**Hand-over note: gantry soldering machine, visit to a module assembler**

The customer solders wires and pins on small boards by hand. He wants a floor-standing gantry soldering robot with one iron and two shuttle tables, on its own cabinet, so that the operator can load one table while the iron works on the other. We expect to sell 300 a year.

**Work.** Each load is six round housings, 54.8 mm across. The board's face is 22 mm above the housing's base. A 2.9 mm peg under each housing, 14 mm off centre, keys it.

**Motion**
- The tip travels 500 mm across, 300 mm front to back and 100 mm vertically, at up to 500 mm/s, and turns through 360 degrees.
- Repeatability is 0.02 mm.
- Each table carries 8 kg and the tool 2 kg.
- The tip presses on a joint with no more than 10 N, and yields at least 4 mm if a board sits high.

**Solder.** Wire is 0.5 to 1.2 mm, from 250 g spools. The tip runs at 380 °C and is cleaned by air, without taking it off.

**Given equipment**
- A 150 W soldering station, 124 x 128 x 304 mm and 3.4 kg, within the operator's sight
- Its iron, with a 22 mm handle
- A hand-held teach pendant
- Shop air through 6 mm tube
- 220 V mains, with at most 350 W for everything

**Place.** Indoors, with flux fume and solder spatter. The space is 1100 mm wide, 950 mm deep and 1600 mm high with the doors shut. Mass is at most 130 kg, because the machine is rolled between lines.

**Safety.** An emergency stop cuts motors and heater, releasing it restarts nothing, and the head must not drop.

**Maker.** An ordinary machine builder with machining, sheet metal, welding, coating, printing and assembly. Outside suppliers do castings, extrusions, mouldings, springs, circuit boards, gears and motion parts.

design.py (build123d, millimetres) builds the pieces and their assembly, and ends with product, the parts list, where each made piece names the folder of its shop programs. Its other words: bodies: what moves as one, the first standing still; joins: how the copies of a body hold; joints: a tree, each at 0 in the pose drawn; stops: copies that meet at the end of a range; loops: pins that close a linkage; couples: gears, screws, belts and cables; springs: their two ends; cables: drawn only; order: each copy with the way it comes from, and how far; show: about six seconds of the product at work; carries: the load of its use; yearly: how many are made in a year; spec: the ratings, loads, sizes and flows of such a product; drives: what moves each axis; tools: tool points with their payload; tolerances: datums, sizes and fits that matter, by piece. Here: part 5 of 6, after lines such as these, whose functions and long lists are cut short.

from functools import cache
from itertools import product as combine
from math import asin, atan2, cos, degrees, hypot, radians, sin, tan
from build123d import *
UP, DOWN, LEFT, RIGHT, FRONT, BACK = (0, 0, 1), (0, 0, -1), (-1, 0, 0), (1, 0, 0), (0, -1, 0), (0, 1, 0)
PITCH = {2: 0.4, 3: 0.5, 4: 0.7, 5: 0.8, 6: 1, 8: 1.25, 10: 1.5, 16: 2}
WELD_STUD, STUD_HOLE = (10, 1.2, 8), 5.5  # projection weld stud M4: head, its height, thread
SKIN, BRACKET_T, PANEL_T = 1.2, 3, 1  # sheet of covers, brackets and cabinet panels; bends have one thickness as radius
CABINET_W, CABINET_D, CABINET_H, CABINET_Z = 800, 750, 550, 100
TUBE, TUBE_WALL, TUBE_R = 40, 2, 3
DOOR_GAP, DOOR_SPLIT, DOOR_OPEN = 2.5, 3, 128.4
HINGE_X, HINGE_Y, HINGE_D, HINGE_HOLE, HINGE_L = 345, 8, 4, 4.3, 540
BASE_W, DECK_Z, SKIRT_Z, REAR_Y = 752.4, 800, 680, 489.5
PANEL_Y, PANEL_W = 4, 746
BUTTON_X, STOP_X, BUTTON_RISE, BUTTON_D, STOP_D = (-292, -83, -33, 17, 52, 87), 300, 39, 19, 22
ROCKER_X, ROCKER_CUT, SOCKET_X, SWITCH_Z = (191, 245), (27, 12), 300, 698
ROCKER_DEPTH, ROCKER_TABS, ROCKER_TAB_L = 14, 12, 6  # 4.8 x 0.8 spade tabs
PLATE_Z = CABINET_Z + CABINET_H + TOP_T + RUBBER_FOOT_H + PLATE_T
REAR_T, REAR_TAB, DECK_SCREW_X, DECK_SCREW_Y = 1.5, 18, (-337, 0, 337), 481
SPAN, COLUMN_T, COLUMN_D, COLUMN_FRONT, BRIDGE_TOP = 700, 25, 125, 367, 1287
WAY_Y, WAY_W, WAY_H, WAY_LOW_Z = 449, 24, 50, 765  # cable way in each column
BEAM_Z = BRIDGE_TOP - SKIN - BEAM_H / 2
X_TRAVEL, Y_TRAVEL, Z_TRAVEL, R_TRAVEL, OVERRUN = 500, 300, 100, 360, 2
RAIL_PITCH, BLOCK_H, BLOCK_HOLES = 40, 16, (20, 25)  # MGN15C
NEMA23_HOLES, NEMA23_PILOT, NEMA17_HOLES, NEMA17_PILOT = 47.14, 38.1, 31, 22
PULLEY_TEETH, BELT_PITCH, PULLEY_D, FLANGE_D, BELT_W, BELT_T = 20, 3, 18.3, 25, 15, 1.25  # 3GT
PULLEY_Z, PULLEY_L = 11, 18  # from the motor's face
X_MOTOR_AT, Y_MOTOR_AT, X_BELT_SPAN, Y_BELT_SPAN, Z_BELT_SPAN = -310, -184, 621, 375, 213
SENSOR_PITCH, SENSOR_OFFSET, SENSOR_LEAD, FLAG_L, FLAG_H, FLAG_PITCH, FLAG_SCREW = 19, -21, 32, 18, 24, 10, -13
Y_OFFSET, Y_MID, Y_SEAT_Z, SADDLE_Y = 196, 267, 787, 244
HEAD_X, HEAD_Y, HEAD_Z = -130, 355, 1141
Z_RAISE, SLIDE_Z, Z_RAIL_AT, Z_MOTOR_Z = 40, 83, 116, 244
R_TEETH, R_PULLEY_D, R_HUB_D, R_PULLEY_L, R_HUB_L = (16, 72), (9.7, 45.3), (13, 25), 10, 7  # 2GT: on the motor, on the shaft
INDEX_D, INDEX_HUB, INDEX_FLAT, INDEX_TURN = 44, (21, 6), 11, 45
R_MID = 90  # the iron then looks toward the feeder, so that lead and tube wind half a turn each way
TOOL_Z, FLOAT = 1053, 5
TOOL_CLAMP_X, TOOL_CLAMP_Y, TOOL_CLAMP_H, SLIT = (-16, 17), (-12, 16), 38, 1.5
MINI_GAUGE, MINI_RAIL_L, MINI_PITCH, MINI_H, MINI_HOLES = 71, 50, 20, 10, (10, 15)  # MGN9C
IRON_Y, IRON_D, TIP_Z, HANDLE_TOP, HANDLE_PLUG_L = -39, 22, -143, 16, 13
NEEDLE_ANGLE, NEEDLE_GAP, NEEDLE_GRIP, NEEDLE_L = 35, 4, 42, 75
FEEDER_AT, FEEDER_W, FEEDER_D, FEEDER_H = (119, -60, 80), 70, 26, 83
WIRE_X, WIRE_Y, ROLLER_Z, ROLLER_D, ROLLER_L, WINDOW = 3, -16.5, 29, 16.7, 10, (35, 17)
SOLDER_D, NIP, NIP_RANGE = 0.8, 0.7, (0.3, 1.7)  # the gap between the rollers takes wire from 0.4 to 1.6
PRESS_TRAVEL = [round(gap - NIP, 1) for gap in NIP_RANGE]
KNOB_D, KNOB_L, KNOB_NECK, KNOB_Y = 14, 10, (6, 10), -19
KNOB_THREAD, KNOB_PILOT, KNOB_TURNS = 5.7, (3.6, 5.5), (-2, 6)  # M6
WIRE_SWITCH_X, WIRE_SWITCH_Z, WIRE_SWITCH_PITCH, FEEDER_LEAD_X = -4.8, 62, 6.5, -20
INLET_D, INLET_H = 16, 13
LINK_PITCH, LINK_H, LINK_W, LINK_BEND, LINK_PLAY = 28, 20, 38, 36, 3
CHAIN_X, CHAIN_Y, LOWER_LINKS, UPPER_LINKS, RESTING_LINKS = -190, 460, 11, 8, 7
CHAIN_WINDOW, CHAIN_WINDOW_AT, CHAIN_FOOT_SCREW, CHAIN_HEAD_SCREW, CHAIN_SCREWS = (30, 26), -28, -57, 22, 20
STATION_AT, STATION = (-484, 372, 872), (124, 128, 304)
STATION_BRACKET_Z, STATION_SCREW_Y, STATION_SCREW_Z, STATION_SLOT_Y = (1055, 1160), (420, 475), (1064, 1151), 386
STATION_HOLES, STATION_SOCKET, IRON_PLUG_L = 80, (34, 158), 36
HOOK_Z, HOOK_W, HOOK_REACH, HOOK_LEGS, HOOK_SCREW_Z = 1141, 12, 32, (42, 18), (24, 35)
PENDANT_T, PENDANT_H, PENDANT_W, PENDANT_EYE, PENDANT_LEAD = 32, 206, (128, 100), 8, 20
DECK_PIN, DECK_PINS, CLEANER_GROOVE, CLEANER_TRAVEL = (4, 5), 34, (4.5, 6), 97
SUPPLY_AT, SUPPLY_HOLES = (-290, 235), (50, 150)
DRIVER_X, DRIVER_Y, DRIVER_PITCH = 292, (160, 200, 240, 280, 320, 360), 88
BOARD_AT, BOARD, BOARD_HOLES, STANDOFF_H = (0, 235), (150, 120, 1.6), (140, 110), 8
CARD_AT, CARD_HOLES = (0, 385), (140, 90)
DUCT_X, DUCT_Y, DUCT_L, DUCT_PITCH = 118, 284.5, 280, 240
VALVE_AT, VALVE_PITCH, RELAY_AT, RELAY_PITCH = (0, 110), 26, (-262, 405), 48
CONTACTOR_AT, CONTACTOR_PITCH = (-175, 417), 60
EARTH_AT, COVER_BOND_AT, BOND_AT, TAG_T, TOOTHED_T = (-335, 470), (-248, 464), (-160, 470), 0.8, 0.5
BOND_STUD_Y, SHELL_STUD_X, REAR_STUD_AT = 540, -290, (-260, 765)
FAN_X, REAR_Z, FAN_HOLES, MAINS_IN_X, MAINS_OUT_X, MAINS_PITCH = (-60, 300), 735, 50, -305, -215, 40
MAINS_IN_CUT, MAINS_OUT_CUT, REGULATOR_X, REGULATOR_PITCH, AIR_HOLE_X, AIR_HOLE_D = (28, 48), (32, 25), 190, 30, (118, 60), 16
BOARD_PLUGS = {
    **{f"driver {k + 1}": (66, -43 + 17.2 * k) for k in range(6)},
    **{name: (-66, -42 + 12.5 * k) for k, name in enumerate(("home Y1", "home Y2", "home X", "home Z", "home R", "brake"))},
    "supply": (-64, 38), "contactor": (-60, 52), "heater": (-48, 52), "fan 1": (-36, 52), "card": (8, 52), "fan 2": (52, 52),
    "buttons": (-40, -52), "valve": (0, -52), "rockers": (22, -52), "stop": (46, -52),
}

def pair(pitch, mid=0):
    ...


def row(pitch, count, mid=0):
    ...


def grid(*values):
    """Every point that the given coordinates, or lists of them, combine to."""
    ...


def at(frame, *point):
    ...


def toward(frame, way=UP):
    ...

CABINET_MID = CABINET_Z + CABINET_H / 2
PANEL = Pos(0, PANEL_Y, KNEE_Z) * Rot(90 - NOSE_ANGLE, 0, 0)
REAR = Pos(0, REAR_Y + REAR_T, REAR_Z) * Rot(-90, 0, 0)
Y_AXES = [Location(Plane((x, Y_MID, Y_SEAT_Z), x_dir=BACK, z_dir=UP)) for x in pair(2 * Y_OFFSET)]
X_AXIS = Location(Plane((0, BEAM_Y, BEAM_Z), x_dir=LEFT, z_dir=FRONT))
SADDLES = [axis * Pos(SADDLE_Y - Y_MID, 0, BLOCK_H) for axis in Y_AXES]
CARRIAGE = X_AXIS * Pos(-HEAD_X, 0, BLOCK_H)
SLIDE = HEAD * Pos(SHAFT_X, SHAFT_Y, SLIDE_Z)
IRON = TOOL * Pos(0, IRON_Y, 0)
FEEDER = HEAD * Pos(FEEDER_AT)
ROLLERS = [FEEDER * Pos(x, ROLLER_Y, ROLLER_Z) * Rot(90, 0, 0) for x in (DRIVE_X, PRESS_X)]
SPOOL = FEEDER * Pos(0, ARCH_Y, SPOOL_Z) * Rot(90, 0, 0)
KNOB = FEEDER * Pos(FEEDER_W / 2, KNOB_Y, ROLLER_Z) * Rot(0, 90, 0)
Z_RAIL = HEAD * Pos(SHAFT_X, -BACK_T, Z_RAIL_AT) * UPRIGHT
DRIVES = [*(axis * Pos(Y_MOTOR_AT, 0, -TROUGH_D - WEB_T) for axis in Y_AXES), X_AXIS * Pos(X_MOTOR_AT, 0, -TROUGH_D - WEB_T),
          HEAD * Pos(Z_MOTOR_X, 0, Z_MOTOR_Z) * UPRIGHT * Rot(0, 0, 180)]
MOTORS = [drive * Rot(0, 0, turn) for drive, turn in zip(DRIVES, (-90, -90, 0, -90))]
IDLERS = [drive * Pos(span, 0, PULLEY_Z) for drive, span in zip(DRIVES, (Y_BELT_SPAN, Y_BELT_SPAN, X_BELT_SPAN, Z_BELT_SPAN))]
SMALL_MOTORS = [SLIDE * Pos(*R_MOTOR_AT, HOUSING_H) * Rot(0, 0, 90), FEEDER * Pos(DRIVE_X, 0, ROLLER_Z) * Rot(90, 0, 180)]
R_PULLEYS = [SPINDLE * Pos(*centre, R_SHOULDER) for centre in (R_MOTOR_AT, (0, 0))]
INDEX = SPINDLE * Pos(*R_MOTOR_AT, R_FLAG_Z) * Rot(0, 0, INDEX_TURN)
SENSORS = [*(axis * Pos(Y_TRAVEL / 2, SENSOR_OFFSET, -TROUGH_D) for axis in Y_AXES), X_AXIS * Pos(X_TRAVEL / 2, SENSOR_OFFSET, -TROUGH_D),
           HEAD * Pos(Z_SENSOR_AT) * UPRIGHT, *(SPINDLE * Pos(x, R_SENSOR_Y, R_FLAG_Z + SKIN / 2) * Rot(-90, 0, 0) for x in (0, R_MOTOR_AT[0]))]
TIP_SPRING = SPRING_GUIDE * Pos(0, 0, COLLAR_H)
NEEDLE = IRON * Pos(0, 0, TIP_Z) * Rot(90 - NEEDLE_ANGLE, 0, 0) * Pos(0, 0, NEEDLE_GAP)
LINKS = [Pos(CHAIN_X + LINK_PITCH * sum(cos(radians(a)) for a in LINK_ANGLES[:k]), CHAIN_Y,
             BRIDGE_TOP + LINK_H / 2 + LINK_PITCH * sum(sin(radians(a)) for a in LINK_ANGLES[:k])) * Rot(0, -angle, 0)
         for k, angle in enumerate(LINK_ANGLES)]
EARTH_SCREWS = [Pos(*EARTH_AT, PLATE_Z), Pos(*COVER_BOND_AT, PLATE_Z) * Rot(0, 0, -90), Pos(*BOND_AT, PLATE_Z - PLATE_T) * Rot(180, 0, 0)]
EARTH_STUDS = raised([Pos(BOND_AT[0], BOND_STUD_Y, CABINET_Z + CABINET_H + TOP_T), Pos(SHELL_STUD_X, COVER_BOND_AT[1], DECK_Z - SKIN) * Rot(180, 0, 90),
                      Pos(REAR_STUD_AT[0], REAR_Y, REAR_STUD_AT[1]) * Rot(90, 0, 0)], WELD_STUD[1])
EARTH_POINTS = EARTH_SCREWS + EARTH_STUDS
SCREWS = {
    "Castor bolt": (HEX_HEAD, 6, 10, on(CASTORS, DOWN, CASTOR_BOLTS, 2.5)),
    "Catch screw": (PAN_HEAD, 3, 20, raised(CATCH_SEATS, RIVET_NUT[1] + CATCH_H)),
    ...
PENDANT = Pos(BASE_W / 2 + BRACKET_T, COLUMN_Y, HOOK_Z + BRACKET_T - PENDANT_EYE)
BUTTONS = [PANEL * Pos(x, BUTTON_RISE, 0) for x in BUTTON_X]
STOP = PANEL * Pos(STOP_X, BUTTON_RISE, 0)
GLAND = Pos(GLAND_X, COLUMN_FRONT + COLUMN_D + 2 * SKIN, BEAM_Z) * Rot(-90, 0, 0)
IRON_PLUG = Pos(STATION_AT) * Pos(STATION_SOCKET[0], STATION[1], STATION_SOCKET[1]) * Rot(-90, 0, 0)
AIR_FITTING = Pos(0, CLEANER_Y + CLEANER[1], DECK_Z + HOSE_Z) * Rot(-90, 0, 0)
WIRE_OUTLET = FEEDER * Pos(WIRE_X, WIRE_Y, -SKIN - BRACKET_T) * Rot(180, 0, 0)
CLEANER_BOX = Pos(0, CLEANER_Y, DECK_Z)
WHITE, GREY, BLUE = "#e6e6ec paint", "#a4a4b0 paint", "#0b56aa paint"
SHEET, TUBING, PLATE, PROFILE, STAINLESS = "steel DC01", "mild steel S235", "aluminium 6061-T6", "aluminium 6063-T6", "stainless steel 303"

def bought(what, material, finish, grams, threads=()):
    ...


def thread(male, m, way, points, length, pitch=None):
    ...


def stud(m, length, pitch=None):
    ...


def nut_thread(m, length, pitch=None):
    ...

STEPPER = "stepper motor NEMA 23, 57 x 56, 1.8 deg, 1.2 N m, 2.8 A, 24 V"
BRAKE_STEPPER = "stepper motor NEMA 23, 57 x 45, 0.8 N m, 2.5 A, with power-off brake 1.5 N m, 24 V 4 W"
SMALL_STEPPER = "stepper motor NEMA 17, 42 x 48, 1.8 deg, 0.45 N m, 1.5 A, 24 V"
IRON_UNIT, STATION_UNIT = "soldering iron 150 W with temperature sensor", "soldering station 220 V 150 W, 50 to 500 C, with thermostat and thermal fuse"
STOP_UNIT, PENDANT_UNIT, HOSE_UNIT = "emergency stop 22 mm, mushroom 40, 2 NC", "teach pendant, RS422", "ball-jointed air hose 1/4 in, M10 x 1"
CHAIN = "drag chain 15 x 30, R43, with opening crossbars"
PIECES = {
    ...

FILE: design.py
    "Duct": bought("slotted wiring duct 25 x 30", "PVC", "#9aa8b0 plastic", 45),
    "Heater relay": bought("solid-state relay 220 V 10 A, control 24 V", "PBT-GF30", "black plastic", 100),
    "Heater contactor": bought("flange-mounted contactor 220 V 16 A, 1 NO, coil 24 V 2 W", "PBT-GF30", "black plastic", 80),
    "Earth tag": bought("earth ring terminal M4", "copper", "zinc steel", 1),
    "Toothed washer": bought("toothed lock washer DIN 6797 A 4.3", "steel", "zinc steel", 0.15),
    "Earth stud": bought("earth weld stud M4 x 8, unplated", TUBING, "steel", 1, thread(True, 4, UP, [(0, 0, 0)], WELD_STUD[2])),
    "Air valve": bought("solenoid air valve 24 V 2.5 W with 6 mm push-in ports", "aluminium", "aluminium", 110),
    "Regulator": bought("filter regulator 0.7 MPa with gauge and 6 mm push-in ports", "aluminium", "aluminium", 220, thread(False, 4, BACK, grid(pair(REGULATOR_PITCH), 0, 0), 9)),
    "Fan": bought("fan 60 x 15, 24 V 1.5 W", "PBT-GF30", "black plastic", 35, thread(False, 4, UP, grid(pair(FAN_HOLES), pair(FAN_HOLES), 0), 15)),
    "Mains inlet": bought("IEC C14 inlet 220 V with switch, 5 A fuse and filter", "PA6 V0", "black plastic", 70),
    "Station outlet": bought("IEC C13 outlet 220 V", "PA6 V0", "black plastic", 20),
    "Station plug": bought("IEC C14 cord plug 220 V", "PVC", "black plastic", 25),
    "Iron plug": bought("GX16 plug, six pins, with cord clamp", "zinc", "chrome", 14, nut_thread(16, 7, 1)),
    "Handle plug": bought("screw plug M9 x 0.5, six pins, with cord clamp", "brass", "chrome", 8, nut_thread(9, 5, 0.5)),
    "Air grommet": bought("grommet 16 x 1.5", "rubber", "black rubber", 1),
    "Grommet": bought("slit grommet 20 x 1.2", "rubber", "black rubber", 1),
    "Sensor grommet": bought("grommet 9 x 6", "rubber", "black rubber", 0.6),
    "Feeder grommet": bought("grommet 9 x 5", "rubber", "black rubber", 0.6),
    "Y rail": bought("linear guide rail MGN15 x 400", "steel", "steel", 424),
    "X rail": bought("linear guide rail MGN15 x 640", "steel", "steel", 678),
    "Z rail": bought("linear guide rail MGN15 x 200", "steel", "steel", 212),
    "Mini rail": bought("linear guide rail MGN9 x 50", "steel", "steel", 19),
    "Guide block": bought("linear ball guide block MGN15C with wipers", "steel", "steel", 59, thread(False, 3, DOWN, grid(pair(BLOCK_HOLES[0]), pair(BLOCK_HOLES[1]), BLOCK_H), 4)),
    "Mini block": bought("linear ball guide block MGN9C with wipers", "steel", "steel", 16, thread(False, 3, DOWN, grid(pair(MINI_HOLES[0]), pair(MINI_HOLES[1]), MINI_H), 3)),
    "Motor": bought(STEPPER, "steel", "blackened steel", 570),
    "Rotor": bought(STEPPER, "steel", "steel", 130),
    "Z motor": bought(BRAKE_STEPPER, "steel", "blackened steel", 700),
    "Z rotor": bought(BRAKE_STEPPER, "steel", "steel", 130),
    "Small motor": bought(SMALL_STEPPER, "steel", "blackened steel", 300, thread(False, 3, DOWN, grid(pair(NEMA17_HOLES), pair(NEMA17_HOLES), 0), 8)),
    "Small rotor": bought(SMALL_STEPPER, "steel", "steel", 54),
    "Pulley": bought("timing pulley 3GT, 20 teeth, 15 wide, bore 8", "aluminium", "aluminium", 15, thread(False, 4, LEFT, [(9, 0, PULLEY_Z - 4)], 5)),
    "Y belt": bought(f"timing belt 3GT {2 * Y_BELT_SPAN + PULLEY_TEETH * BELT_PITCH} x 15", "rubber", "black rubber", 30),
    "X belt": bought(f"timing belt 3GT {2 * X_BELT_SPAN + PULLEY_TEETH * BELT_PITCH} x 15", "rubber", "black rubber", 48),
    "Z belt": bought(f"timing belt 3GT {2 * Z_BELT_SPAN + PULLEY_TEETH * BELT_PITCH} x 15", "rubber", "black rubber", 18),
    "Idler": bought("idler pulley 3GT, 20 teeth, 15 wide, bore 13", "aluminium", "aluminium", 7),
    "Spring guide": bought("shoulder screw 4 x 35, M3", "steel", "steel", 4, stud(3, 4)),
    "Spring post": bought("spring anchor post 6 x 24, M4", "steel", "zinc steel", 6, stud(4, 7)),
    "R pinion": bought("timing pulley 2GT, 16 teeth, 9 wide, bore 5", "aluminium", "aluminium", 4, thread(False, 3, LEFT, [(R_HUB_D[0] / 2, 0, R_PULLEY_L + R_HUB_L / 2)], 4)),
    "R pulley": bought("timing pulley 2GT, 72 teeth, 9 wide, bore 8", "aluminium", "aluminium", 49, thread(False, 4, FRONT, [(0, R_HUB_D[1] / 2, R_PULLEY_L + R_HUB_L / 2)], 8.5)),
    "R belt": bought("timing belt 2GT 200 x 9", "rubber", "black rubber", 2.5),
    "Home sensor": bought("slotted photo sensor 24 V, NPN", "PBT-GF30", "black plastic", 4),
    "Wire switch": bought("lever microswitch 24 V", "PBT-GF30", "black plastic", 1),
    "Chain foot": bought(CHAIN, "PA6-GF30", "black plastic", 14),
    "Chain link": bought(CHAIN, "PA6-GF30", "black plastic", 8),
    "Chain head": bought(CHAIN, "PA6-GF30", "black plastic", 10),
    "Iron handle": bought(IRON_UNIT, "aluminium", "aluminium", 75, thread(True, 9, UP, [(0, 0, HANDLE_TOP)], 5, 0.5)),
    "Iron barrel": bought(IRON_UNIT, "stainless steel 304", "stainless steel", 45),
    "Iron tip": bought(IRON_UNIT, "copper", "blackened steel", 16),
    "Needle": bought("solder wire needle 1.2 on a 5 mm holder", "stainless steel 304", "stainless steel", 9),
    "Wire outlet": bought("push-in fitting M6, through bore for 4 mm tube", "brass", "chrome", 6, stud(6, 10)),
    "Air fitting": bought("push-in fitting M10 x 1 for 6 mm tube", "brass", "chrome", 14, stud(10, 10, 1)),
    "Spool": bought("spool of 0.8 mm solder wire, 250 g", "PP", "#12963c plastic", 270),
    "Station case": bought(STATION_UNIT, "steel", WHITE, 3200, thread(False, 4, FRONT, grid(pair(STATION_HOLES), STATION[1], [z - STATION_AT[2] for z in STATION_SCREW_Z]), 8)),
    "Station face": bought(STATION_UNIT, "aluminium", "black paint", 170),
    "Station display": bought(STATION_UNIT, "glass", "#33474c plastic", 20),
    "Station key": bought(STATION_UNIT, "ABS", "#d8bc28 plastic", 1),
    "Station foot": bought(STATION_UNIT, "rubber", "black rubber", 2),
    "Station switch": bought(STATION_UNIT, "PC", "#b81c20 plastic", 5),
    "Pendant back": bought(PENDANT_UNIT, "ABS", "#b4602c plastic", 250),
    "Pendant front": bought(PENDANT_UNIT, "ABS", "#34363a plastic", 250),
    "Hose fitting": bought(HOSE_UNIT, "acetal (POM)", "#e8602c plastic", 2, stud(10, 10, 1)),
    "Air hose": bought(HOSE_UNIT, "acetal (POM)", "#1a1e8c plastic", 20),
    "Work housing": {**bought("workpiece: round module housing", "ABS", "black plastic", 18), "prop": True},
    "Work board": {**bought("workpiece: circuit board 54 x 48", "FR4", "#dfe4f4 plastic", 7), "prop": True},
}


# ---------------------------------------------------------------- bodies and joints

def each(name, count, first=1):
    return [f"{name}-{k}" for k in range(first, first + count)]


def nth(k, *names):
    return [f"{name}-{k}" for name in names]


def share(name, part=1, parts=1):
    """The screws of that name that belong to one of several like units."""
    count = len(SCREWS[name][3]) // parts
    return each(name, count, (part - 1) * count + 1)


def every(*names):
    return [copy for name in names for copy in share(name)]


def belt_grip(k):
    return nth(k, "Belt anchor", "Belt clamp") + share("Clamp screw", k, 4) + share("Flag screw", k, 4)


AXES = {"Y1": "frame", "Y2": "frame", "X": "frame", "Z": "carriage"}
MOTOR_COPIES = [nth(k, "Motor", "Rotor") for k in (1, 2, 3)] + [nth(1, "Z motor", "Z rotor")]
BELTS = ["Y belt-1", "Y belt-2", "X belt-1", "Z belt-1"]

ROLLING = range(RESTING_LINKS, len(LINKS) - 1)
LINK_BODIES = ["frame"] * RESTING_LINKS + [f"link {k + 1}" for k in ROLLING] + ["carriage"]

BODIES = {
    "frame": ["Base plate-1"],
    "left door": ["Left door-1", "Door strike-1"],
    "right door": ["Right door-1", "Door strike-2", "Door pull-1"],
    **{f"table {k}": nth(k, "Saddle", "Table", "Fixture", "Home flag") + each("Guide block", 4, 4 * k - 3) + belt_grip(k) + share("Anchor screw", k, 3)
       + [c for name in ("Table dowel", "Fixture dowel", "Work housing", "Work board") for c in each(name, 2, 2 * k - 1)]
       + [c for name in ("Saddle screw", "Table screw", "Fixture screw") for c in share(name, k, 2)] for k in (1, 2)},
    "carriage": nth(1, "Carriage", "Back plate", "Head floor", "Head cover", "Head cover side", "Head cover top", "Z stop", "Z rail", "Z motor", "Z belt", "Z spring",
                    "Chain head", "Chain bracket", "Feeder body", "Feeder cover", "Feeder foot", "Wire switch", "Feeder grommet", "Wire inlet", "Wire outlet", "Spool arch",
                    "Feeder bracket", "Spool pin", "Spool ring", "Cable tie")
    + ["Home flag-3", "Spring post-2", "Small motor-2", "Grommet-1"] + nth(4, "Home sensor", "Idler foot", "Idler sleeve", "Idler spacer", "Idler screw")
    + each("Guide block", 4, 9) + each("Carriage bar", 2) + each("Head dowel", 2) + each("Bumper", 2, 7) + each("Idler inner ring", 2, 7) + each("Motor nut", 4, 9)
    + each("Arch nut", 4) + each("Chain nut", 2) + belt_grip(3) + share("Anchor screw", 3, 3) + share("Sensor screw", 4, 6)
    + every("Carriage screw", "Head screw", "Floor screw", "Z stop screw", "Z rail screw", "Z motor screw", "Head cover screw", "Head cover top screw", "Feeder bracket screw",
            "Feeder bracket top screw", "Chain bracket screw", "Chain head screw", "Feed motor screw", "Wire switch screw", "Feeder cover screw", "Feeder screw",
            "Arch screw", "Spool pin screw", "Spool end screw"),
    "slide": nth(1, "Z slide", "Z flag", "R housing", "Bearing cap", "Outer spacer", "R motor mount", "Small motor", "Spring post", "R belt") + each("Home sensor", 2, 5)
    + each("Guide block", 2, 13) + each("R outer ring", 2) + belt_grip(4) + each("Sensor screw", 4, 9)
    + every("Slide screw", "Housing screw", "Mount screw", "Cap screw", "R motor screw", "Z anchor screw"),
    "tool": nth(1, "Tool shaft", "Inner spacer", "Disc spring", "R pulley", "R pulley screw", "R flag", "Shaft nut", "Shaft clamp", "Key pin", "Tool plate", "Spring block", "Tip spring")
    + each("R inner ring", 2) + each("Mini rail", 2) + every("Pinch screw", "Tool plate screw", "Mini rail screw", "Spring block screw"),
    "iron": nth(1, "Iron holder", "Spring guide", "Spring collar", "Collar screw", "Handle plug", "Iron handle", "Iron barrel", "Iron tip", "Guide ring", "Guide rod", "Guide link", "Needle")
    + each("Mini block", 2) + each("Swivel", 2) + every("Holder screw", "Iron screw", "Ring screw", "Rod screw", "Swivel screw", "Link screw"),
    **{f"{axis} rotor": [motor[1], *nth(k, "Pulley", "Pulley screw")] for k, (axis, motor) in enumerate(zip(AXES, MOTOR_COPIES), 1)},
    **{f"{axis} idler": [f"Idler-{k}", *each("Idler outer ring", 2, 2 * k - 1)] for k, axis in enumerate(AXES, 1)},
    "R rotor": nth(1, "Small rotor", "R pinion", "R pinion screw", "Index flag", "Index screw"),
    "drive roller": ["Small rotor-2", *nth(1, "Feed roller", "Roller screw")],
    "pressure block": nth(1, "Pressure block", "Roller pin", "Pinch spring"),
    "pressure roller": ["Feed roller-2"],
    "knob": ["Feeder knob-1"],
    "spool": ["Spool-1"],
    "cleaner": nth(1, "Cleaner box", "Cleaner lid", "Air fitting", "Hose fitting", "Air hose") + each("Cleaner magnet", 2),
    **{LINK_BODIES[k]: [f"Chain link-{k + 1}"] for k in ROLLING},
}

JOINS = [
    # MIG fillets on the frame, stitch welds on the pans and the top
    *([f"Foot plate-{k}", f"{other}-{k}", "weld"] for k in range(1, 5) for other in ("Weld nut", "Post")),
    *([rail, f"Post-{k}", "weld"] for rails, posts in ((["Sill-1", "Lintel-1"], (1, 3)), (each("Rear rail", 2), (2, 4)), (each("Side rail", 2), (1, 2)), (each("Side rail", 2, 3), (3, 4)))
      for rail in rails for k in posts),
    *(["Floor pan-1", rail, "weld"] for rail in ("Sill-1", "Rear rail-1", "Side rail-1", "Side rail-3")),
    *(["Cabinet top-1", rail, "weld"] for rail in ("Lintel-1", "Rear rail-2", "Side rail-2", "Side rail-4")),
    *([bearer, other, "weld"] for bearer in each("Bearer", 2) for other in ("Lintel-1", "Rear rail-2", "Cabinet top-1")),
    *([panel, f"Post-{k}", "weld"] for panel, posts in (("Side pan-1", (1, 2)), ("Side pan-2", (3, 4)), ("Rear pan-1", (2, 4))) for k in posts),
    *([f"Castor pad-{k}", "Sill-1" if k % 2 else "Rear rail-1", "weld"] for k in range(1, 5)),
    # stud and spot welds
    *([copy, sheet, "weld"] for copy, sheet in zip(each("Earth stud", 3), nth(1, "Cabinet top", "Base shell", "Rear panel"))),
    *([copy, "Base shell-1", "weld"] for copy in each("Shell lug", 2) + each("Panel stud", 4) + each("Deck pin", 2)),
    ["Door strike-1", "Left door-1", "weld"], ["Door strike-2", "Right door-1", "weld"],
    # TIG seams, ground flush
    ["Head cover side-1", "Head cover-1", "weld"], ["Head cover top-1", "Head cover-1", "weld"], ["Head cover top-1", "Head cover side-1", "weld"],
    # snapped in, set with a rivet tool, glued in, or lying loose
    ["Door pull-1", "Right door-1", "snap"], ["Rocker-1", "Front panel-1", "snap"], ["Rocker-2", "Front panel-1", "snap"],
    *([plug, "Sill-1", "snap"] for plug in each("Hinge plug", 2)),
    *([nut, "Lintel-1", "stake"] for nut in each("Catch nut", 2)),
    *([magnet, "Cleaner box-1", "glue"] for magnet in each("Cleaner magnet", 2)),
    *([f"Hinge rod-{k}", f"Hinge plug-{k}", "rests"] for k in (1, 2)),
    ["Cleaner lid-1", "Cleaner box-1", "rests"], ["Pendant back-1", "Pendant hook-1", "rests"],
    *([f"Work housing-{k}", f"Fixture-{(k + 1) // 2}", "rests"] for k in range(1, 5)),
    *([f"Work board-{k}", f"Work housing-{k}", "rests"] for k in range(1, 5)),
    # pressed in or clamped
    *([nut, "Rear panel-1", "press"] for nut in each("Deck nut", 3)),
    *([nut, "Beam rear cover-1", "press"] for nut in each("Hatch nut", 2)),
    *([dowel, "Beam-1", "press"] for dowel in each("Beam dowel", 4)),
    *([dowel, "Left column-1", "press"] for dowel in each("Column dowel", 2)),
    *([dowel, "Right column-1", "press"] for dowel in each("Column dowel", 2, 3)),
    *([dowel, "Carriage-1", "press"] for dowel in each("Head dowel", 2)),
    *([f"Table dowel-{k}", f"Saddle-{(k + 1) // 2}", "press"] for k in range(1, 5)),
    *([f"Idler outer ring-{k}", f"Idler-{(k + 1) // 2}", "press"] for k in range(1, 9)),
    *([f"Fixture dowel-{k}", f"Table-{(k + 1) // 2}", "press"] for k in range(1, 5)),
    ["Key pin-1", "Shaft clamp-1", "press"],
    ["Roller pin-1", "Pressure block-1", "press"],
    ["Station plug-1", "Station outlet-1", "press"],  # pushed in by hand and held by the outlet's contact springs
    ["Shaft clamp-1", "Tool shaft-1", "clamp"],
]


def joint(name, kind, base, body, frame, way=UP, **more):
    return {"name": name, "type": kind, "on": base, "moves": body, "at": tuple(frame.position), "axis": toward(frame, way), **more}


def bend_of(k, shift=0):
    """The angle at a link's pin once the chain has rolled on by so many links."""
    return LINK_BEND if 0 <= k - shift - LOWER_LINKS < 180 / LINK_BEND else 0


X_RANGE = pair(X_TRAVEL + 2 * OVERRUN, -HEAD_X)
Y_RANGE = pair(Y_TRAVEL + 2 * OVERRUN, Y_MID - SADDLE_Y)
Z_RANGE = pair(Z_TRAVEL + 2 * OVERRUN, Z_RAISE - Z_TRAVEL / 2)
DEGREES_PER_MM = 360 / (PULLEY_TEETH * BELT_PITCH)

JOINTS = [
    *(joint(f"Y{k}", "slide", "frame", f"table {k}", saddle, RIGHT, range=Y_RANGE) for k, saddle in enumerate(SADDLES, 1)),
    joint("X", "slide", "frame", "carriage", CARRIAGE, LEFT, range=X_RANGE),
    joint("Z", "slide", "carriage", "slide", Z_RAIL, RIGHT, range=Z_RANGE),
    joint("R", "hinge", "slide", "tool", SLIDE, range=pair(R_TRAVEL, R_MID)),
    joint("R rotor", "hinge", "slide", "R rotor", R_PULLEYS[0]),
    joint("float", "slide", "tool", "iron", TIP_SPRING, range=(0, FLOAT)),
    joint("feed", "hinge", "carriage", "drive roller", ROLLERS[0]),
    joint("knob", "screw", "carriage", "knob", KNOB, pitch=PITCH[KNOB_NECK[0]], range=[360 * turns for turns in KNOB_TURNS], comes_out=True),
    joint("pinch", "slide", "carriage", "pressure block", KNOB, range=PRESS_TRAVEL),
    joint("pressure roller", "hinge", "pressure block", "pressure roller", ROLLERS[1]),
    joint("spool", "hinge", "carriage", "spool", SPOOL),
    joint("cleaner", "slide", "frame", "cleaner", CLEANER_BOX, FRONT, range=(0, CLEANER_TRAVEL), lifts_off=True),
    *(joint(f"{axis} rotor", "hinge", base, f"{axis} rotor", drive) for (axis, base), drive in zip(AXES.items(), DRIVES)),
    *(joint(f"{axis} idler", "hinge", base, f"{axis} idler", idler) for (axis, base), idler in zip(AXES.items(), IDLERS)),
    # the magnetic catch holds the doors shut
    joint("left door", "hinge", "frame", "left door", Pos(-HINGE_X, HINGE_Y, CABINET_MID), DOWN, range=(0, DOOR_OPEN)),
    joint("right door", "hinge", "frame", "right door", Pos(HINGE_X, HINGE_Y, CABINET_MID), UP, range=(0, DOOR_OPEN)),
    *(joint(f"chain {k + 1}", "hinge", LINK_BODIES[k - 1], LINK_BODIES[k], LINKS[k], FRONT, limp=True,
            range=(-LINK_PLAY * (k > RESTING_LINKS) - bend_of(k), LINK_BEND + LINK_PLAY - bend_of(k))) for k in ROLLING),
]

STOPS = [{"joint": name, "at": end, "between": between} for name, end, between in (
    *((f"Y{k}", end, [f"Saddle-{k}", f"Bumper-{2 * k - 1 + n}"]) for k in (1, 2) for n, end in enumerate(Y_RANGE)),
    ("X", X_RANGE[1], ["Carriage-1", "Bumper-5"]), ("X", X_RANGE[0], ["Carriage-1", "Bumper-6"]),
    ("Z", Z_RANGE[0], ["R housing-1", "Bumper-7"]), ("Z", Z_RANGE[1], ["Z slide-1", "Bumper-8"]),
    ("float", 0, ["Spring guide-1", "Spring block-1"]), ("float", FLOAT, ["Iron holder-1", "Shaft clamp-1"]),
    *(("pinch", end, ["Pressure block-1", "Feeder body-1"]) for end in PRESS_TRAVEL),
    ("knob", 360 * KNOB_TURNS[0], ["Feeder knob-1", "Pressure block-1"]),
    *(("cleaner", end, ["Cleaner box-1", "Deck pin-1"]) for end in (0, CLEANER_TRAVEL)),
    ("left door", 0, ["Door strike-1", "Door catch-1"]), ("right door", 0, ["Door strike-2", "Door catch-1"]),
)]


# ---------------------------------------------------------------- cables and tubes

MOTOR_LEAD, SIGNAL_LEAD, WIRE, IRON_LEAD, AIR_TUBE = 4, 2.5, 1.4, 4.5, 6


def via(body, *points):
    return [(body, Vector(point)) for point in points]


def laid(d, corners):
    """Straight runs from corner to corner, joined by bends of a little over three diameters."""
    runs = [(b - a).normalized() for (_, a), (_, b) in zip(corners, corners[1:])]
    through = [(*corners[0], runs[0])]
    for (body, corner), before, after in zip(corners[1:], runs, runs[1:]):
        setback = 3.1 * d * tan(radians(before.get_angle(after)) / 2)
        through += [(body, corner - before * setback, before), (body, corner + after * setback, after)]
    through.append((*corners[-1], runs[-1]))
    return [[body, tuple(point), tuple(way)] for k, (body, point, way) in enumerate(through) if not k or (point - through[k - 1][1]).length > 0.2]


def hanging(body, *points):
    return [[body, point[:3], *point[3:]] for point in points]


def cable(d, finish, through):
    return {"d": d, "finish": finish, "through": through}


def lead(d, finish, *points):
    return cable(d, finish, laid(d, via("frame", *points)))


def twin(finish, *points, body="frame"):
    """A wire and its return, side by side."""
    corners = [Vector(point) for point in points]
    ends = {0: (corners[1] - corners[0]).normalized(), len(corners) - 1: (corners[-1] - corners[-2]).normalized()}
    apart = [Vector(1, 1, 1) * 0.55 * WIRE] * len(corners)
    for k, run in ends.items():
        apart[k] -= run * run.dot(apart[k])
    return [cable(WIRE, colour, laid(WIRE, [(body, corner + shift * side) for corner, shift in zip(corners, apart)])) for side, colour in ((1, finish), (-1, "black plastic"))]


def plug(name, height, shift=0):
    """Up from a socket of the interface board."""
    x, y = (a + b for a, b in zip(BOARD_AT, BOARD_PLUGS[name]))
    return (x + shift, y, PLATE_Z + STANDOFF_H + BOARD[2] + 1), (x + shift, y, height)


def terminal(k, height):
    """Up from a screw of the supply: 0 L, 1 N, 2 earth, 5 minus, 8 plus."""
    x, y = SUPPLY_AT[0] + 9.5 * (k - 4), SUPPLY_AT[1] + 100
    return (x, y, PLATE_Z + 18), (x, y, height)


def driver_plug(k, side, reach):
    """Out from the control plug (side -1) or the motor plug (side 1) of a driver."""
    return [(DRIVER_X + side * x, DRIVER_Y[k] - 6, PLATE_Z + 61.5) for x in (35, 35 + reach)]


def earth_tail(tag, reach):
    return at(tag, 0, -10, 2), at(tag, 0, -reach, 2)


def sensor_tail(k, depth):
    """Through the grommet in the web and down onto the sensor."""
    return [at(SENSORS[k], *point) for point in ((SENSOR_LEAD, 0, -depth), (SENSOR_LEAD, 0, 9), (13, 0, 2))]


def up_the_column(lane, low, inset, high):
    y = row(5, 4, WAY_Y)[lane]
    return (-SPAN / 2 - inset, y, low), (-SPAN / 2 - inset, y, high), (40 - SPAN / 2, y, high)


def motor_riser(k, lane):
    start = driver_plug(k, 1, 13 + 2 * lane)
    return *start, (start[1][0], row(5, 4, WAY_Y)[lane], WAY_LOW_Z - 8), *up_the_column(lane, WAY_LOW_Z - 8, 19, BEAM_Z + 5)


def left_duct(name, lane, end):
    start, x = plug(name, 732), row(3.5, 5, -DUCT_X)[lane]
    return *start, (x, start[1][1], 732), (x, start[1][1] + 40, 705), (x, end, 705)


def signal_riser(name, lane):
    y = row(5, 4, WAY_Y)[lane]
    return *left_duct(name, lane, y), (-150, y, 750), (-300, y, 750), (-330, y, WAY_LOW_Z), *up_the_column(lane, WAY_LOW_Z, 12, BEAM_Z - 3)


def over_the_chain(d, finish, lane, layer, before, after):
    """Up through the beam's window, link by link along the chain, and on behind the head."""
    y = row(5.5, 4)[lane]
    x = CHAIN_X + CHAIN_WINDOW_AT - layer
    rise = laid(d, via("frame", *before, (x, CHAIN_Y + y, before[-1][2]), (x, CHAIN_Y + y, BRIDGE_TOP + LINK_H / 2 + layer), at(LINKS[0], 0, y, layer)))
    links = [[body, at(link, LINK_PITCH / 2, y, layer), toward(link, RIGHT)] for body, link in zip(LINK_BODIES[:-1], LINKS)][RESTING_LINKS - 1:]
    leave = at(LINKS[-1], LINK_PITCH / 2, y, layer)
    return cable(d, finish, rise + links + laid(d, via("carriage", leave, (after[0][0], *leave[1:]), *after)))


def slack_loop(down, up, low):
    """Hangs from the head down to low, and rises to a point of the Z slide."""
    across = Vector(up[:2]) - Vector(down)
    middle, level = Vector(*down, low) + across / 2, low + across.length / 2
    return hanging("carriage", (*down, level, DOWN)) + hanging("slide", (*middle, tuple(across.normalized())), (*up[:2], level, UP), (*up, UP))


def extended(run, before=(), after=()):
    return {**run, "through": [*before, *run["through"], *after]}


BLACK, GREY_LEAD = "black rubber", "grey plastic"
# The front panel's leads have 400 mm to spare in the ducts, so that the shell draws forward until their plugs on the board lie open.
# Leads are tied to both ends of the chain; the spare and these ties are left off
SOCKETS_Y, HOME_Y = REAR_Y + REAR_T - 28, Y_MID + Y_TRAVEL / 2 + SENSOR_LEAD
CABLES = [
    # mains and protective earth
    lead(2.5, "brown plastic", (MAINS_IN_X - 8, SOCKETS_Y, 728), (MAINS_IN_X - 8, 430, 728), *terminal(0, 728)[::-1]),
    lead(2.5, "blue plastic", (MAINS_IN_X + 8, SOCKETS_Y, 728), (MAINS_IN_X + 8, 430, 728), *terminal(1, 728)[::-1]),
    lead(2.5, "green plastic", (MAINS_IN_X, SOCKETS_Y, 735), (MAINS_IN_X, 430, 735), *terminal(2, 735)[::-1]),
    lead(2.5, "green plastic", (MAINS_IN_X, SOCKETS_Y, 716), (MAINS_IN_X, 440, 716), (EARTH_AT[0], 440, PLATE_Z + 2), (EARTH_AT[0], EARTH_AT[1] - 10, PLATE_Z + 2)),
    lead(2.5, "brown plastic", (MAINS_IN_X - 8, SOCKETS_Y, 741), (MAINS_IN_X - 8, 427, 741), (CONTACTOR_AT[0] - 14, 427, 741), (CONTACTOR_AT[0] - 14, 427, PLATE_Z + 32)),
    lead(2.5, "brown plastic", (CONTACTOR_AT[0] - 14, 407, PLATE_Z + 32), (CONTACTOR_AT[0] - 14, 407, 733), (RELAY_AT[0] - 14, 407, 733), (RELAY_AT[0] - 14, 427, 733),
         (RELAY_AT[0] - 14, 427, PLATE_Z + 25)),
    lead(2.5, "brown plastic", (MAINS_OUT_X - 8, SOCKETS_Y, 732), (MAINS_OUT_X - 8, 427, 732), (RELAY_AT[0] + 14, 427, 732), (RELAY_AT[0] + 14, 427, PLATE_Z + 25)),
    lead(2.5, "blue plastic", (MAINS_IN_X + 8, SOCKETS_Y, 738), (MAINS_IN_X + 8, 447, 738), (MAINS_OUT_X + 8, 447, 738), (MAINS_OUT_X + 8, SOCKETS_Y, 738)),
    lead(2.5, "green plastic", (MAINS_IN_X, SOCKETS_Y, 743), (MAINS_IN_X, 452, 743), (MAINS_OUT_X, 452, 743), (MAINS_OUT_X, SOCKETS_Y, 743)),
    lead(2.5, "green plastic", *earth_tail(EARTH_SCREWS[2], 27), *earth_tail(EARTH_STUDS[0], 25)[::-1]),
    lead(2.5, "green plastic", *earth_tail(EARTH_SCREWS[1], 22), *earth_tail(EARTH_STUDS[1], 20)[::-1]),
    lead(2.5, "green plastic", at(EARTH_SCREWS[1], -3, -12, 2), *earth_tail(EARTH_STUDS[2], REAR_STUD_AT[1] - PLATE_Z - 2)[::-1]),
    # 24 V and signals in the base
    lead(3.5, "red plastic", *terminal(8, 738), *plug("supply", 738, 2)[::-1]),
    lead(3.5, "black plastic", *terminal(5, 743), *plug("supply", 743, -2)[::-1]),
    *twin(GREY_LEAD, *plug("heater", 734), (-150, 365, 734), (RELAY_AT[0] + 14, 365, 734), (RELAY_AT[0] + 14, 383, 734), (RELAY_AT[0] + 14, 383, PLATE_Z + 25)),
    *(lead(WIRE, GREY_LEAD, *plug("contactor", 729, lane), (-145 + lane, 360, 729), (-145 + lane, y, 729), (CONTACTOR_AT[0] + 14, y, 729), (CONTACTOR_AT[0] + 14, y, PLATE_Z + 32))
      for lane, y in zip(pair(3), pair(20, CONTACTOR_AT[1]))),
    lead(1, GREY_LEAD, *plug("card", 722), (8, CARD_AT[1] - 41, 722), (8, CARD_AT[1] - 41, PLATE_Z + STANDOFF_H + 10.6)),
    *(wire for k, x in enumerate(FAN_X, 1) for wire in twin("red plastic", *plug(f"fan {k}", 727), (x / 4, 430, 727), (x, 455, 727), (x, 458, 706.5), (x, REAR_Y - 15, 706.5))),
    *twin("red plastic", *plug("valve", 735), (-35, VALVE_AT[1], 735), (-35, VALVE_AT[1], PLATE_Z + 28)),
    *twin(GREY_LEAD, *plug("buttons", 728, -8), (-48, 116, 728), (BUTTON_X[0], 116, 728), at(BUTTONS[0], 0, 0, -60), at(BUTTONS[0], 0, 0, -30)),
    *(wire for k, button in enumerate(BUTTONS[1:]) for wire in twin(GREY_LEAD, *plug("buttons", 728, 3 * k - 5), at(button, 0, 0, -60), at(button, 0, 0, -30))),
    *(wire for x in pair(5) for wire in twin("yellow plastic", *plug("stop", 728, x), (46 + x, 116 + x, 728), (STOP_X + x, 116 + x, 728), at(STOP, x, 0, -65), at(STOP, x, 0, -36))),
    *(lead(WIRE, finish, *plug("rockers", 718 + rise, lane), (90 + lane, 135, 718 + rise), (90 + lane, 43 + lane, SWITCH_Z + rise), (x + tab, 43 + lane, SWITCH_Z + rise),
           (x + tab, PANEL_Y + ROCKER_DEPTH + ROCKER_TAB_L, SWITCH_Z + rise))
      for finish, tab, pins, rise in zip((GREY_LEAD, "black plastic"), pair(ROCKER_TABS), pair(5), pair(2)) for x, lane in zip(ROCKER_X, pair(2.5, pins))),
    lead(4, GREY_LEAD, (SOCKET_X, PANEL_Y + SKIN + 12, SWITCH_Z), (SOCKET_X, 124, SWITCH_Z), (DUCT_X + 7, 124, SWITCH_Z), (DUCT_X + 7, 380, SWITCH_Z), (DUCT_X + 7, 405, 735),
         (50, 405, 735), (50, 405, PLATE_Z + STANDOFF_H + 10.6)),
    *(lead(MOTOR_LEAD, "white plastic", *plug(f"driver {k + 1}", 717), (145, plug(f"driver {k + 1}", 0)[0][1], 717), (210, y - 6, 717), (240, y - 6, 717), *driver_plug(k, -1, 17)[::-1])
      for k, y in enumerate(DRIVER_Y)),
    # motors and home sensors of Y1, Y2 and X
    lead(MOTOR_LEAD, BLACK, *driver_plug(0, 1, 15), (DRIVER_X + 50, 122, 742), (-100, 122, 742), at(MOTORS[0], 65, 0, -51), at(MOTORS[0], 34.2, 0, -51)),
    lead(MOTOR_LEAD, BLACK, *driver_plug(1, 1, 22), at(MOTORS[1], 153, 0, -51), at(MOTORS[1], 34.2, 0, -51)),
    lead(MOTOR_LEAD, BLACK, *motor_riser(5, 0), (150, WAY_Y - 7.5, BEAM_Z + 5), at(MOTORS[2], 80, 0, -51), at(MOTORS[2], 34.2, 0, -51)),
    lead(SIGNAL_LEAD, BLACK, *left_duct("home Y1", 4, HOME_Y), *sensor_tail(0, 65)),
    lead(SIGNAL_LEAD, BLACK, *plug("home Y2", 742), (DUCT_X - 6, 205.5, 742), (DUCT_X - 6, 285, 742), (DUCT_X - 6, 320, 705), (DUCT_X - 6, HOME_Y, 705), *sensor_tail(1, 65)),
    lead(SIGNAL_LEAD, BLACK, *signal_riser("home X", 0), *sensor_tail(2, 18)),
    # Z motor, brake, R motor, home sensors of Z and R
    over_the_chain(MOTOR_LEAD, BLACK, 0, -3, motor_riser(4, 1), [at(MOTORS[3], 47.5, 0, -40), at(MOTORS[3], 34.2, 0, -40)]),
    over_the_chain(SIGNAL_LEAD, BLACK, 0, 3, signal_riser("brake", 1), [at(MOTORS[3], 42, 0, -58), at(MOTORS[3], 32, 0, -58)]),
    extended(over_the_chain(MOTOR_LEAD, BLACK, 1, -3, motor_riser(3, 2), [(-156, 360, 1389), (-156, 318, 1389), (-79, 318, 1389), (-79, 318, 1290)]),
             after=slack_loop((-79, 318), at(SMALL_MOTORS[0], 24.2, 0, -47), 1190)),
    over_the_chain(SIGNAL_LEAD, BLACK, 1, 3, signal_riser("home Z", 2), [(-167, 360, 1383), (-167, 324, 1383), (-183, 318, 1383), (-183, 318, 1360), at(SENSORS[3], 24, 0, 2), at(SENSORS[3], 13, 0, 2)]),
    extended(over_the_chain(SIGNAL_LEAD, BLACK, 2, 3, signal_riser("home R", 3), [(-162, 360, 1383), (-162, 316, 1383), (-184, 290, 1383), (-184, 290, 1290)]),
             after=slack_loop((-184, 290), (-184, 231, 1260), 1195) + laid(SIGNAL_LEAD, via("slide", (-184, 231, 1290), at(SENSORS[4], -33, 0, 2), at(SENSORS[4], -13, 0, 2)))),
    cable(SIGNAL_LEAD, BLACK, laid(SIGNAL_LEAD, via("slide", at(SENSORS[4], 13, 0, 2), at(SENSORS[5], -13, 0, 2)))),
    # feed motor with the wire switch, and the iron
    over_the_chain(MOTOR_LEAD, BLACK, 2, -3, motor_riser(2, 3), [(-161, 360, 1389), (-161, 305.5, 1389), (-120, 305.5, 1421), (-52, 305.5, 1421), (-52, 305.5, 1272),
                                                                at(SMALL_MOTORS[1], 44, 0, -43), at(SMALL_MOTORS[1], 27.15, 0, -43)]),
    *twin("red plastic", *(at(FEEDER, x, y, WIRE_SWITCH_Z) for x, y in ((WIRE_SWITCH_X - 2, -9), (FEEDER_LEAD_X, -13), (FEEDER_LEAD_X, 14), (-30, 43))),
          at(FEEDER, -30, 43, ROLLER_Z + 8), body="carriage"),
    extended(over_the_chain(IRON_LEAD, BLACK, 3, -3, [at(GLAND, 0, 0, 26)], [(-166, 360, 1389), (-166, 300.5, 1389), (-120, 300.5, 1421), (-52, 300.5, 1421), (-52, 300.5, 1235)]),
             before=hanging("frame", (*at(IRON_PLUG, 0, 0, IRON_PLUG_L), BACK), (-435, 562, 1042), (-392, 545, 1045), (-362, 508, 900), (-352, 512, 720), (-300, 560, 657), (-240, 595, 750), (-231, 592, 940), (-229, 572, 1130)),
             after=hanging("carriage", (-24, 294, 1208), (-14, 268, 1180), (-8, 236, 1128), (-50, 225, 1108)) + hanging("iron", (-121, 222, 1119), (*at(IRON, 0, 0, HANDLE_TOP + HANDLE_PLUG_L), DOWN))),
    # station's mains lead and pendant's cable
    cable(6, BLACK, hanging("frame", (-532, 500, 985, BACK), (-538, 545, 955), (-528, 590, 850), (-508, 650, 760), (-447, 642, 662), (-412, 640, 575), (-418, 725, 445), (-385, 772, 440),
                            (-260, 768, 560), (-205, 748, 664), (-205, 650, 668),
                            (*at(REAR, MAINS_OUT_X, 0, 55), FRONT))),
    cable(5, "#e8922c plastic", hanging("frame", (SOCKET_X, PANEL_Y - 58, SWITCH_Z, FRONT), (316, -78, 672), (333, -64, 607), (340, -54, 470), (365, -30, 310), (400, -10, 249), (416, 10, 330),
                                        (412, 40, 450), (410, 150, 600), (402, 330, 700), (390, 405, 830), (*at(PENDANT, PENDANT_T * 0.3, -PENDANT_LEAD, -PENDANT_H - 34), UP))),
    # solder wire, and its PTFE tube, which begins just under the nip so that thin wire cannot buckle; tube and needle go with the wire's size
    cable(SOLDER_D, "zinc steel", hanging("carriage", at(SPOOL, 20.5, -5, 28), (*at(FEEDER, WIRE_X, WIRE_Y, FEEDER_H + BRACKET_T + INLET_H), DOWN), (*at(WIRE_OUTLET, 0, 0, 8), DOWN))),
    cable(4, "#f1eee0 plastic", hanging("carriage", (*at(FEEDER, WIRE_X, WIRE_Y, ROLLER_Z - 7), DOWN), (*at(WIRE_OUTLET, 0, 0, 16), DOWN), (0, 261, 1092), (19, 195, 1020), (-4, 150, 992))
          + hanging("iron", (-90, 138, 988), (-138, 138, 979), (*at(NEEDLE, 0, 0, NEEDLE_L), toward(NEEDLE, DOWN)))),
    # air: regulator, valve, tip cleaner
    lead(AIR_TUBE, "blue plastic", (REGULATOR_X - 34, REAR_Y + REAR_T + 20, REAR_Z), (AIR_HOLE_X[0], REAR_Y + REAR_T + 20, REAR_Z), (AIR_HOLE_X[0], VALVE_AT[1], REAR_Z),
         (60, VALVE_AT[1], PLATE_Z + 10), (32, VALVE_AT[1], PLATE_Z + 10)),
    extended(lead(AIR_TUBE, "blue plastic", (0, VALVE_AT[1] + 25, PLATE_Z + 10), (0, 156, PLATE_Z + 10), (0, 156, 755), (0, 400, 755), at(REAR, AIR_HOLE_X[1], 0, -41), at(REAR, AIR_HOLE_X[1], 0, 4)),
             after=hanging("frame", (66, 528, 705), (38, 540, 662), (5, 535, 705), (0, 528, 780)) + hanging("cleaner", (*at(AIR_FITTING, 0, 0, 8), FRONT))),
]


# ---------------------------------------------------------------- order of assembly

def put(copies, way=UP, travel=40):
    return {"put": [copies] if isinstance(copies, str) else copies, "from": way, "travel": travel}


def group(name, first, *steps):
    return {"group": name, "steps": [{"put": [first] if isinstance(first, str) else first}, *steps]}


def tighten(name, part=1, parts=1):
    """One step for each side from which these screws go in."""
    _, _, length, places = SCREWS[name]
    sides = {}
    for copy in share(name, part, parts):
        sides.setdefault(tuple(toward(places[int(copy.rpartition("-")[2]) - 1])), []).append(copy)
    return [put(copies, way, length + 10) for way, copies in sides.items()]


def drive_groups(k):
    out, back = toward(DRIVES[k - 1]), toward(DRIVES[k - 1], DOWN)
    return [group(f"motor {k}", MOTOR_COPIES[k - 1], put(f"Pulley-{k}", out), *tighten("Pulley screw", k, 4)),
            group(f"idler {k}", f"Idler-{k}", put(nth(2 * k, "Idler inner ring", "Idler outer ring"), back), put(f"Idler sleeve-{k}", back),
                  put(nth(2 * k - 1, "Idler inner ring", "Idler outer ring"), back))]


def belt_drive(k):
    out, back = toward(DRIVES[k - 1]), toward(DRIVES[k - 1], DOWN)
    if k == 3:
        fastened = [put(each("Nut bar", 2), out), *tighten("X motor screw")]
    else:
        fastened = [*(tighten("Motor screw", k, 2) if k < 3 else tighten("Z motor screw")), put(each("Motor nut", 4, 4 * min(k, 3) - 3), back, 80)]
    return [put(f"@motor {k}", back, 90), *fastened,
            put(f"Idler foot-{k}", out), put(f"@idler {k}", out), put(f"Idler spacer-{k}", out), *tighten("Idler screw", k, 4), put(f"Home sensor-{k}", out), *tighten("Sensor screw", k, 6),
            {"put": [BELTS[k - 1]], "in_place": "wound"},  # looped over both wheels with the motor slid in, then tensioned
            put(f"Belt anchor-{k}", out), put(f"Belt clamp-{k}", out), *tighten("Clamp screw", k, 4)]


def guides(k, axis, rails, rail_screws, reach):
    """Two rails, their four blocks, and the end blocks that keep these on."""
    out, back, ahead = toward(axis), toward(axis, LEFT), toward(axis, RIGHT)
    ends = each("Y end block", 2, 2 * k - 1) if k < 3 else each("X end block", 2)
    return [put(f"Sensor grommet-{k}", out), put(rails, out), *rail_screws, put(each("Guide block", 2, 4 * k - 3), back, reach), put(each("Guide block", 2, 4 * k - 1), ahead, reach),
            put(ends, out), *tighten("End block screw", k, 3), put(f"Bumper-{2 * k - 1}", ahead, 10), put(f"Bumper-{2 * k}", back, 10)]


def earth_tag(k):
    return [put(copy, toward(EARTH_POINTS[k - 1]), 15) for copy in nth(k, "Earth tag", "Toothed washer")]


def earth_bond(k):
    return [*earth_tag(len(EARTH_SCREWS) + k), put(f"Earth nut-{k}", toward(EARTH_STUDS[k - 1]), 15)]


def shuttle(k):
    return [put(f"@saddle {k}"), *tighten("Saddle screw", k, 2), *tighten("Anchor screw", k, 3), put(f"Y cover-{k}"), *tighten("Y cover screw", k, 2),
            *tighten("Y cover top screw", k, 2), put(f"@table {k}"), *tighten("Table screw", k, 2), put(f"Fixture-{k}"), *tighten("Fixture screw", k, 2)]


ORDER = [
    {"put": each("Foot plate", 4)}, put(each("Weld nut", 4)), put(each("Post", 4)),
    put(["Sill-1", "Rear rail-1"], DOWN, 50), put(["Side rail-1", "Side rail-3"], DOWN, 50), put(["Lintel-1", "Rear rail-2"], UP, 50), put(["Side rail-2", "Side rail-4"], UP, 50),
    put(each("Bearer", 2), UP, 50), put("Floor pan-1", DOWN, 50), put("Side pan-1", LEFT), put("Side pan-2", RIGHT), put("Rear pan-1", BACK), put("Cabinet top-1"), put("Earth stud-1"), put(each("Castor pad", 4), DOWN),
    *(put(nth(k, "Castor", "Castor wheel"), DOWN) for k in range(1, 5)), put([f"Castor bolt-{k}" for k in range(1, 17) if k % 4 in (1, 2)], DOWN, CABINET_Z),
    *({"put": each("Castor bolt", 16)[k::4], "path": [(0, 0, -12), (0, side * 120, 0)]} for k, side in ((2, -1), (3, 1))),
    *(group(f"door {k}", door, put(f"Door strike-{k}", BACK)) for k, door in enumerate(nth(1, "Left door", "Right door"), 1)),
    put(each("Catch nut", 2), DOWN), put("Door catch-1", DOWN), *tighten("Catch screw"), put("@door 1", FRONT), put("@door 2", FRONT),
    put(each("Door washer", 2) + each("Door top washer", 2), FRONT), put("Door pull-1", FRONT), put(each("Hinge rod", 2), DOWN, HINGE_L + 10), put(each("Hinge plug", 2), DOWN),
    *(step for k in range(1, 5) for step in (group(f"foot {k}", nth(k, "Foot stem", "Foot pad"), put(f"Foot nut-{k}", UP, 50)), put(f"@foot {k}", DOWN))),

    *(step for k in range(1, 5) for step in drive_groups(k)),
    *(group(f"Y module {k}", f"Y channel-{k}", *belt_drive(k), *guides(k, axis, each("Y rail", 2, 2 * k - 1), tighten("Y rail screw", k, 2), 260)) for k, axis in enumerate(Y_AXES, 1)),
    *(group(f"saddle {k}", f"Saddle-{k}", put(each("Table dowel", 2, 2 * k - 1)), put(f"Home flag-{k}", DOWN), *tighten("Flag screw", k, 4)) for k in (1, 2)),
    *(group(f"table {k}", f"Table-{k}", put(each("Fixture dowel", 2, 2 * k - 1))) for k in (1, 2)),
    group("left column", "Left column-1", put(each("Column dowel", 2), DOWN)),
    group("right column", "Right column-1", put(each("Column dowel", 2, 3), DOWN)),
    group("carriage", "Carriage-1", put(each("Head dowel", 2), FRONT), put("Home flag-3", BACK), *tighten("Flag screw", 3, 4)),
    group("beam", "Beam-1", *belt_drive(3), *guides(3, X_AXIS, each("X rail", 2), tighten("X rail screw"), 480),
          put("@carriage", FRONT, 60), *tighten("Carriage screw"), *tighten("Anchor screw", 3, 3)),
    group("front panel", "Front panel-1", put(each("Button", 6), toward(PANEL)), put(each("Button nut", 6), toward(PANEL, DOWN)),
          put(nth(1, "Stop switch", "Stop mushroom"), toward(PANEL)), put("Stop nut-1", toward(PANEL, DOWN)), put(each("Rocker", 2), FRONT),
          put("Pendant socket-1", BACK), put(each("Jack post", 2), FRONT)),
    group("rear panel", "Rear panel-1", put("Earth stud-3", FRONT), put(each("Deck nut", 3), DOWN, 10), put(each("Fan", 2), FRONT), *tighten("Fan screw"),
          put(nth(1, "Mains inlet", "Station outlet"), BACK), *tighten("Socket screw"), put(each("Socket nut", 4), FRONT),
          put("Regulator-1", BACK), *tighten("Regulator screw"), put(each("Air grommet", 2), BACK), *earth_bond(3)),
    group("shell", "Base shell-1", put(each("Shell lug", 2), DOWN), put(each("Panel stud", 4) + ["Earth stud-2"], DOWN), put(each("Deck pin", 2)),
          put("@front panel", DOWN, 130), put(each("Panel nut", 4), DOWN)),
    group("cleaner", "Cleaner box-1", put(each("Cleaner magnet", 2), DOWN), put("Air fitting-1", BACK), put("Cleaner lid-1"), put(nth(1, "Hose fitting", "Air hose"), FRONT)),
    group("beam rear cover", "Beam rear cover-1", put(each("Hatch nut", 2), FRONT), put("Gland-1", BACK), put("Gland nut-1", FRONT)),
    group("chain end", "Chain bracket-1", put("Chain head-1", DOWN), *tighten("Chain head screw"), put(each("Chain nut", 2))),
    group("R mount", "R motor mount-1", put(each("Home sensor", 2, 5), BACK), *tighten("Sensor screw", 5, 6), *tighten("Sensor screw", 6, 6)),
    group("spindle", "R housing-1", put(nth(2, "R inner ring", "R outer ring"), DOWN, 70), put("Outer spacer-1", DOWN, 70),
          put(nth(1, "R inner ring", "R outer ring"), DOWN), put("Bearing cap-1", DOWN), *tighten("Cap screw"), put("Tool shaft-1", DOWN, 110),
          put("@R mount"), *tighten("Mount screw"), put("Inner spacer-1"), put("Disc spring-1"), put("R pulley-1"), put("R flag-1"), put("Shaft nut-1"),
          *tighten("R pulley screw"), put("Spring post-1", RIGHT)),
    group("R motor", nth(1, "Small motor", "Small rotor"), put("R pinion-1"), *tighten("R pinion screw")),
    group("slide", "Z slide-1", put(each("Guide block", 2, 13), BACK), *tighten("Slide screw"), put("Z flag-1", LEFT), *tighten("Flag screw", 4, 4),
          put("@spindle", FRONT), *tighten("Housing screw")),
    group("head frame", "Back plate-1", *belt_drive(4), put("Z rail-1", FRONT), *tighten("Z rail screw")),
    group("head floor", "Head floor-1", put("Bumper-7")),
    group("Z stop", "Z stop-1", put("Bumper-8", DOWN), put("Spring post-2", RIGHT)),
    group("head cover", "Head cover-1", put("Head cover side-1", RIGHT), put("Head cover top-1"), put("Grommet-1", RIGHT)),
    group("wire guide", "Guide ring-1", put("Guide rod-1", UP, 70), *tighten("Rod screw"), put("Swivel-1", DOWN), put("Guide link-1", LEFT), put("Swivel-2", RIGHT),
          *tighten("Link screw"), put("Needle-1", toward(NEEDLE, DOWN), 45), *tighten("Swivel screw")),
    group("shaft clamp", "Shaft clamp-1", put("Key pin-1", BACK)),
    group("tool", "Tool plate-1", put(each("Mini rail", 2), FRONT), *tighten("Mini rail screw"), put(each("Mini block", 2), DOWN, 45), put("@shaft clamp", FRONT),
          *tighten("Tool plate screw"), put("Iron holder-1", FRONT), *tighten("Holder screw"), put("Spring collar-1"), put("Tip spring-1"), put("Spring block-1"), *tighten("Spring block screw"),
          put("Spring guide-1", UP, 50), *tighten("Collar screw"),
          put(nth(1, "Iron handle", "Iron barrel", "Iron tip"), UP, 150), *tighten("Iron screw"), put("@wire guide", DOWN, 120), *tighten("Ring screw")),
    group("feed motor", nth(2, "Small motor", "Small rotor"), put("Feed roller-1", FRONT), *tighten("Roller screw")),

    group("pressure block", "Pressure block-1", put("Feed roller-2", FRONT), put("Roller pin-1", FRONT), put("Pinch spring-1", RIGHT)),
    group("feeder", "Feeder body-1", put("@feed motor", BACK), *tighten("Feed motor screw"), put("Feeder grommet-1", BACK), put("Wire switch-1", FRONT), *tighten("Wire switch screw"),
          put("@pressure block", FRONT), put("Feeder knob-1", RIGHT), put("Feeder cover-1", FRONT), put("Feeder foot-1", DOWN),
          *tighten("Feeder cover screw"), put("Wire outlet-1", DOWN), put("Spool arch-1"), *tighten("Feeder screw"), put("Wire inlet-1"),
          put("Spool pin-1", FRONT), *tighten("Spool pin screw"), put("Feeder bracket-1", BACK), *tighten("Arch screw"), put(each("Arch nut", 4), BACK),
          put("Spool-1", FRONT, 100), put("Spool ring-1", FRONT, 60), *tighten("Spool end screw")),

    group("robot", "Base plate-1", put(each("Y stand", 4)), *tighten("Stand screw"), put("@left column"), put("@right column"), *tighten("Column bolt"),
          put(each("Lug stud", 2)), put("Supply-1"), put(each("Supply washer", 4), DOWN), *tighten("Supply screw"),
          put(each("Driver", 6)), *tighten("Driver screw"), put(each("Standoff", 8)), put(nth(1, "Interface board", "Motion card")),
          *tighten("Board screw"), put(each("Duct", 2)), *tighten("Duct screw"), put(nth(1, "Heater relay", "Heater contactor", "Air valve")), *tighten("Relay screw"),
          *earth_tag(1), *earth_tag(2), *earth_tag(3), *tighten("Earth screw"), *tighten("Valve screw"), put(each("Rubber foot", 4), DOWN),
          put("@Y module 1", UP, 120), put("@Y module 2", UP, 120), *tighten("Channel screw"), *shuttle(1), *shuttle(2),
          put("@beam", UP, 160), put(each("Beam dowel", 2), RIGHT), put(each("Beam dowel", 2, 3), LEFT), *tighten("Beam screw"),
          put("Beam front cover-1", FRONT), put("@beam rear cover", BACK, 110), *tighten("Beam cover screw"), put("Motor hatch-1", BACK), *tighten("Hatch screw"),
          put(each("Carriage bar", 2), FRONT, 45), put("@head frame", FRONT), *tighten("Head screw"), put("@slide", UP, 230), *tighten("Z anchor screw"),
          put("@R motor", DOWN), *tighten("R motor screw"), {"put": ["R belt-1"], "in_place": "wound"},
          {**put("Index flag-1"), "turn": {"at": tuple(INDEX.position), "axis": UP, "angle": -INDEX_TURN}}, *tighten("Index screw"),
          put("@Z stop", FRONT, 10), *tighten("Z stop screw"), put("Z spring-1", RIGHT), put("@head floor", DOWN, 115), *tighten("Floor screw"),
          put("@chain end", BACK), *tighten("Chain bracket screw"), put("Chain foot-1", BACK),
          *({"put": [link], "in_place": "opened"} for link in each("Chain link", len(LINKS) - 1)),  # their cheeks spring over the pins
          *tighten("Chain foot screw"), put("Left column cover-1", LEFT), put("Right column cover-1", RIGHT), *tighten("Column cover screw"),
          put("@head cover", UP, 310), *tighten("Head cover screw"), *tighten("Head cover top screw"),
          put("@feeder", RIGHT), *tighten("Feeder bracket screw"), *tighten("Feeder bracket top screw"),
          put("@tool", DOWN, TOOL_CLAMP_H + 2), *tighten("Pinch screw"), put("Handle plug-1", UP, 15), {"put": ["Cable tie-1"], "in_place": "tied"},
          put("Station bracket-1", LEFT), *tighten("Station bracket screw"),
          put(nth(1, "Station case", "Station face", "Station display", "Station switch") + each("Station key", 3) + each("Station foot", 4), FRONT),
          put(each("Toothed washer", 4, len(EARTH_POINTS) + 1), BACK), *tighten("Station screw"), put("Iron plug-1", BACK),
          put("Pendant hook-1", RIGHT), *tighten("Hook screw"), {"put": nth(1, "Pendant back", "Pendant front"), "path": [(0, 0, HOOK_LEGS[1] - BRACKET_T + 1), (45, 0, 0)]},
          put("@shell", FRONT, 560), *tighten("Front panel screw"), *earth_bond(2), put("@rear panel", BACK), *tighten("Rear panel screw"), *tighten("Deck screw"),
          put("Station plug-1", BACK), put("Pendant plug-1", FRONT), put("@cleaner")),
    put("@robot"),
    {"put": each("Foot bolt", 4), "path": [(0, 0, -3 * TUBE), (0, -REAR_Y, 0)], "aside": {copy: (0, -CABINET_D, 0) for copy in BODIES["left door"] + BODIES["right door"]}},
    *earth_bond(1), put(each("Work housing", 4), UP, 15), put(each("Work board", 4), UP, 15),
]


def traverse(first, last, seconds, **others):
    step, count = (1 if last > first else -1), abs(last - first)
    return [{"move": {"X": 2 * LINK_PITCH * shift, **{name: a + (b - a) * n / count for name, (a, b) in others.items()},
                      **{f"chain {k + 1}": bend_of(k, shift) - bend_of(k) for k in ROLLING if k < LOWER_LINKS + shift or bend_of(k, shift) != bend_of(k, shift - step)}},
             "seconds": seconds / count, "steady": True} for n, shift in enumerate(range(first + step, last + step, step), 1)]
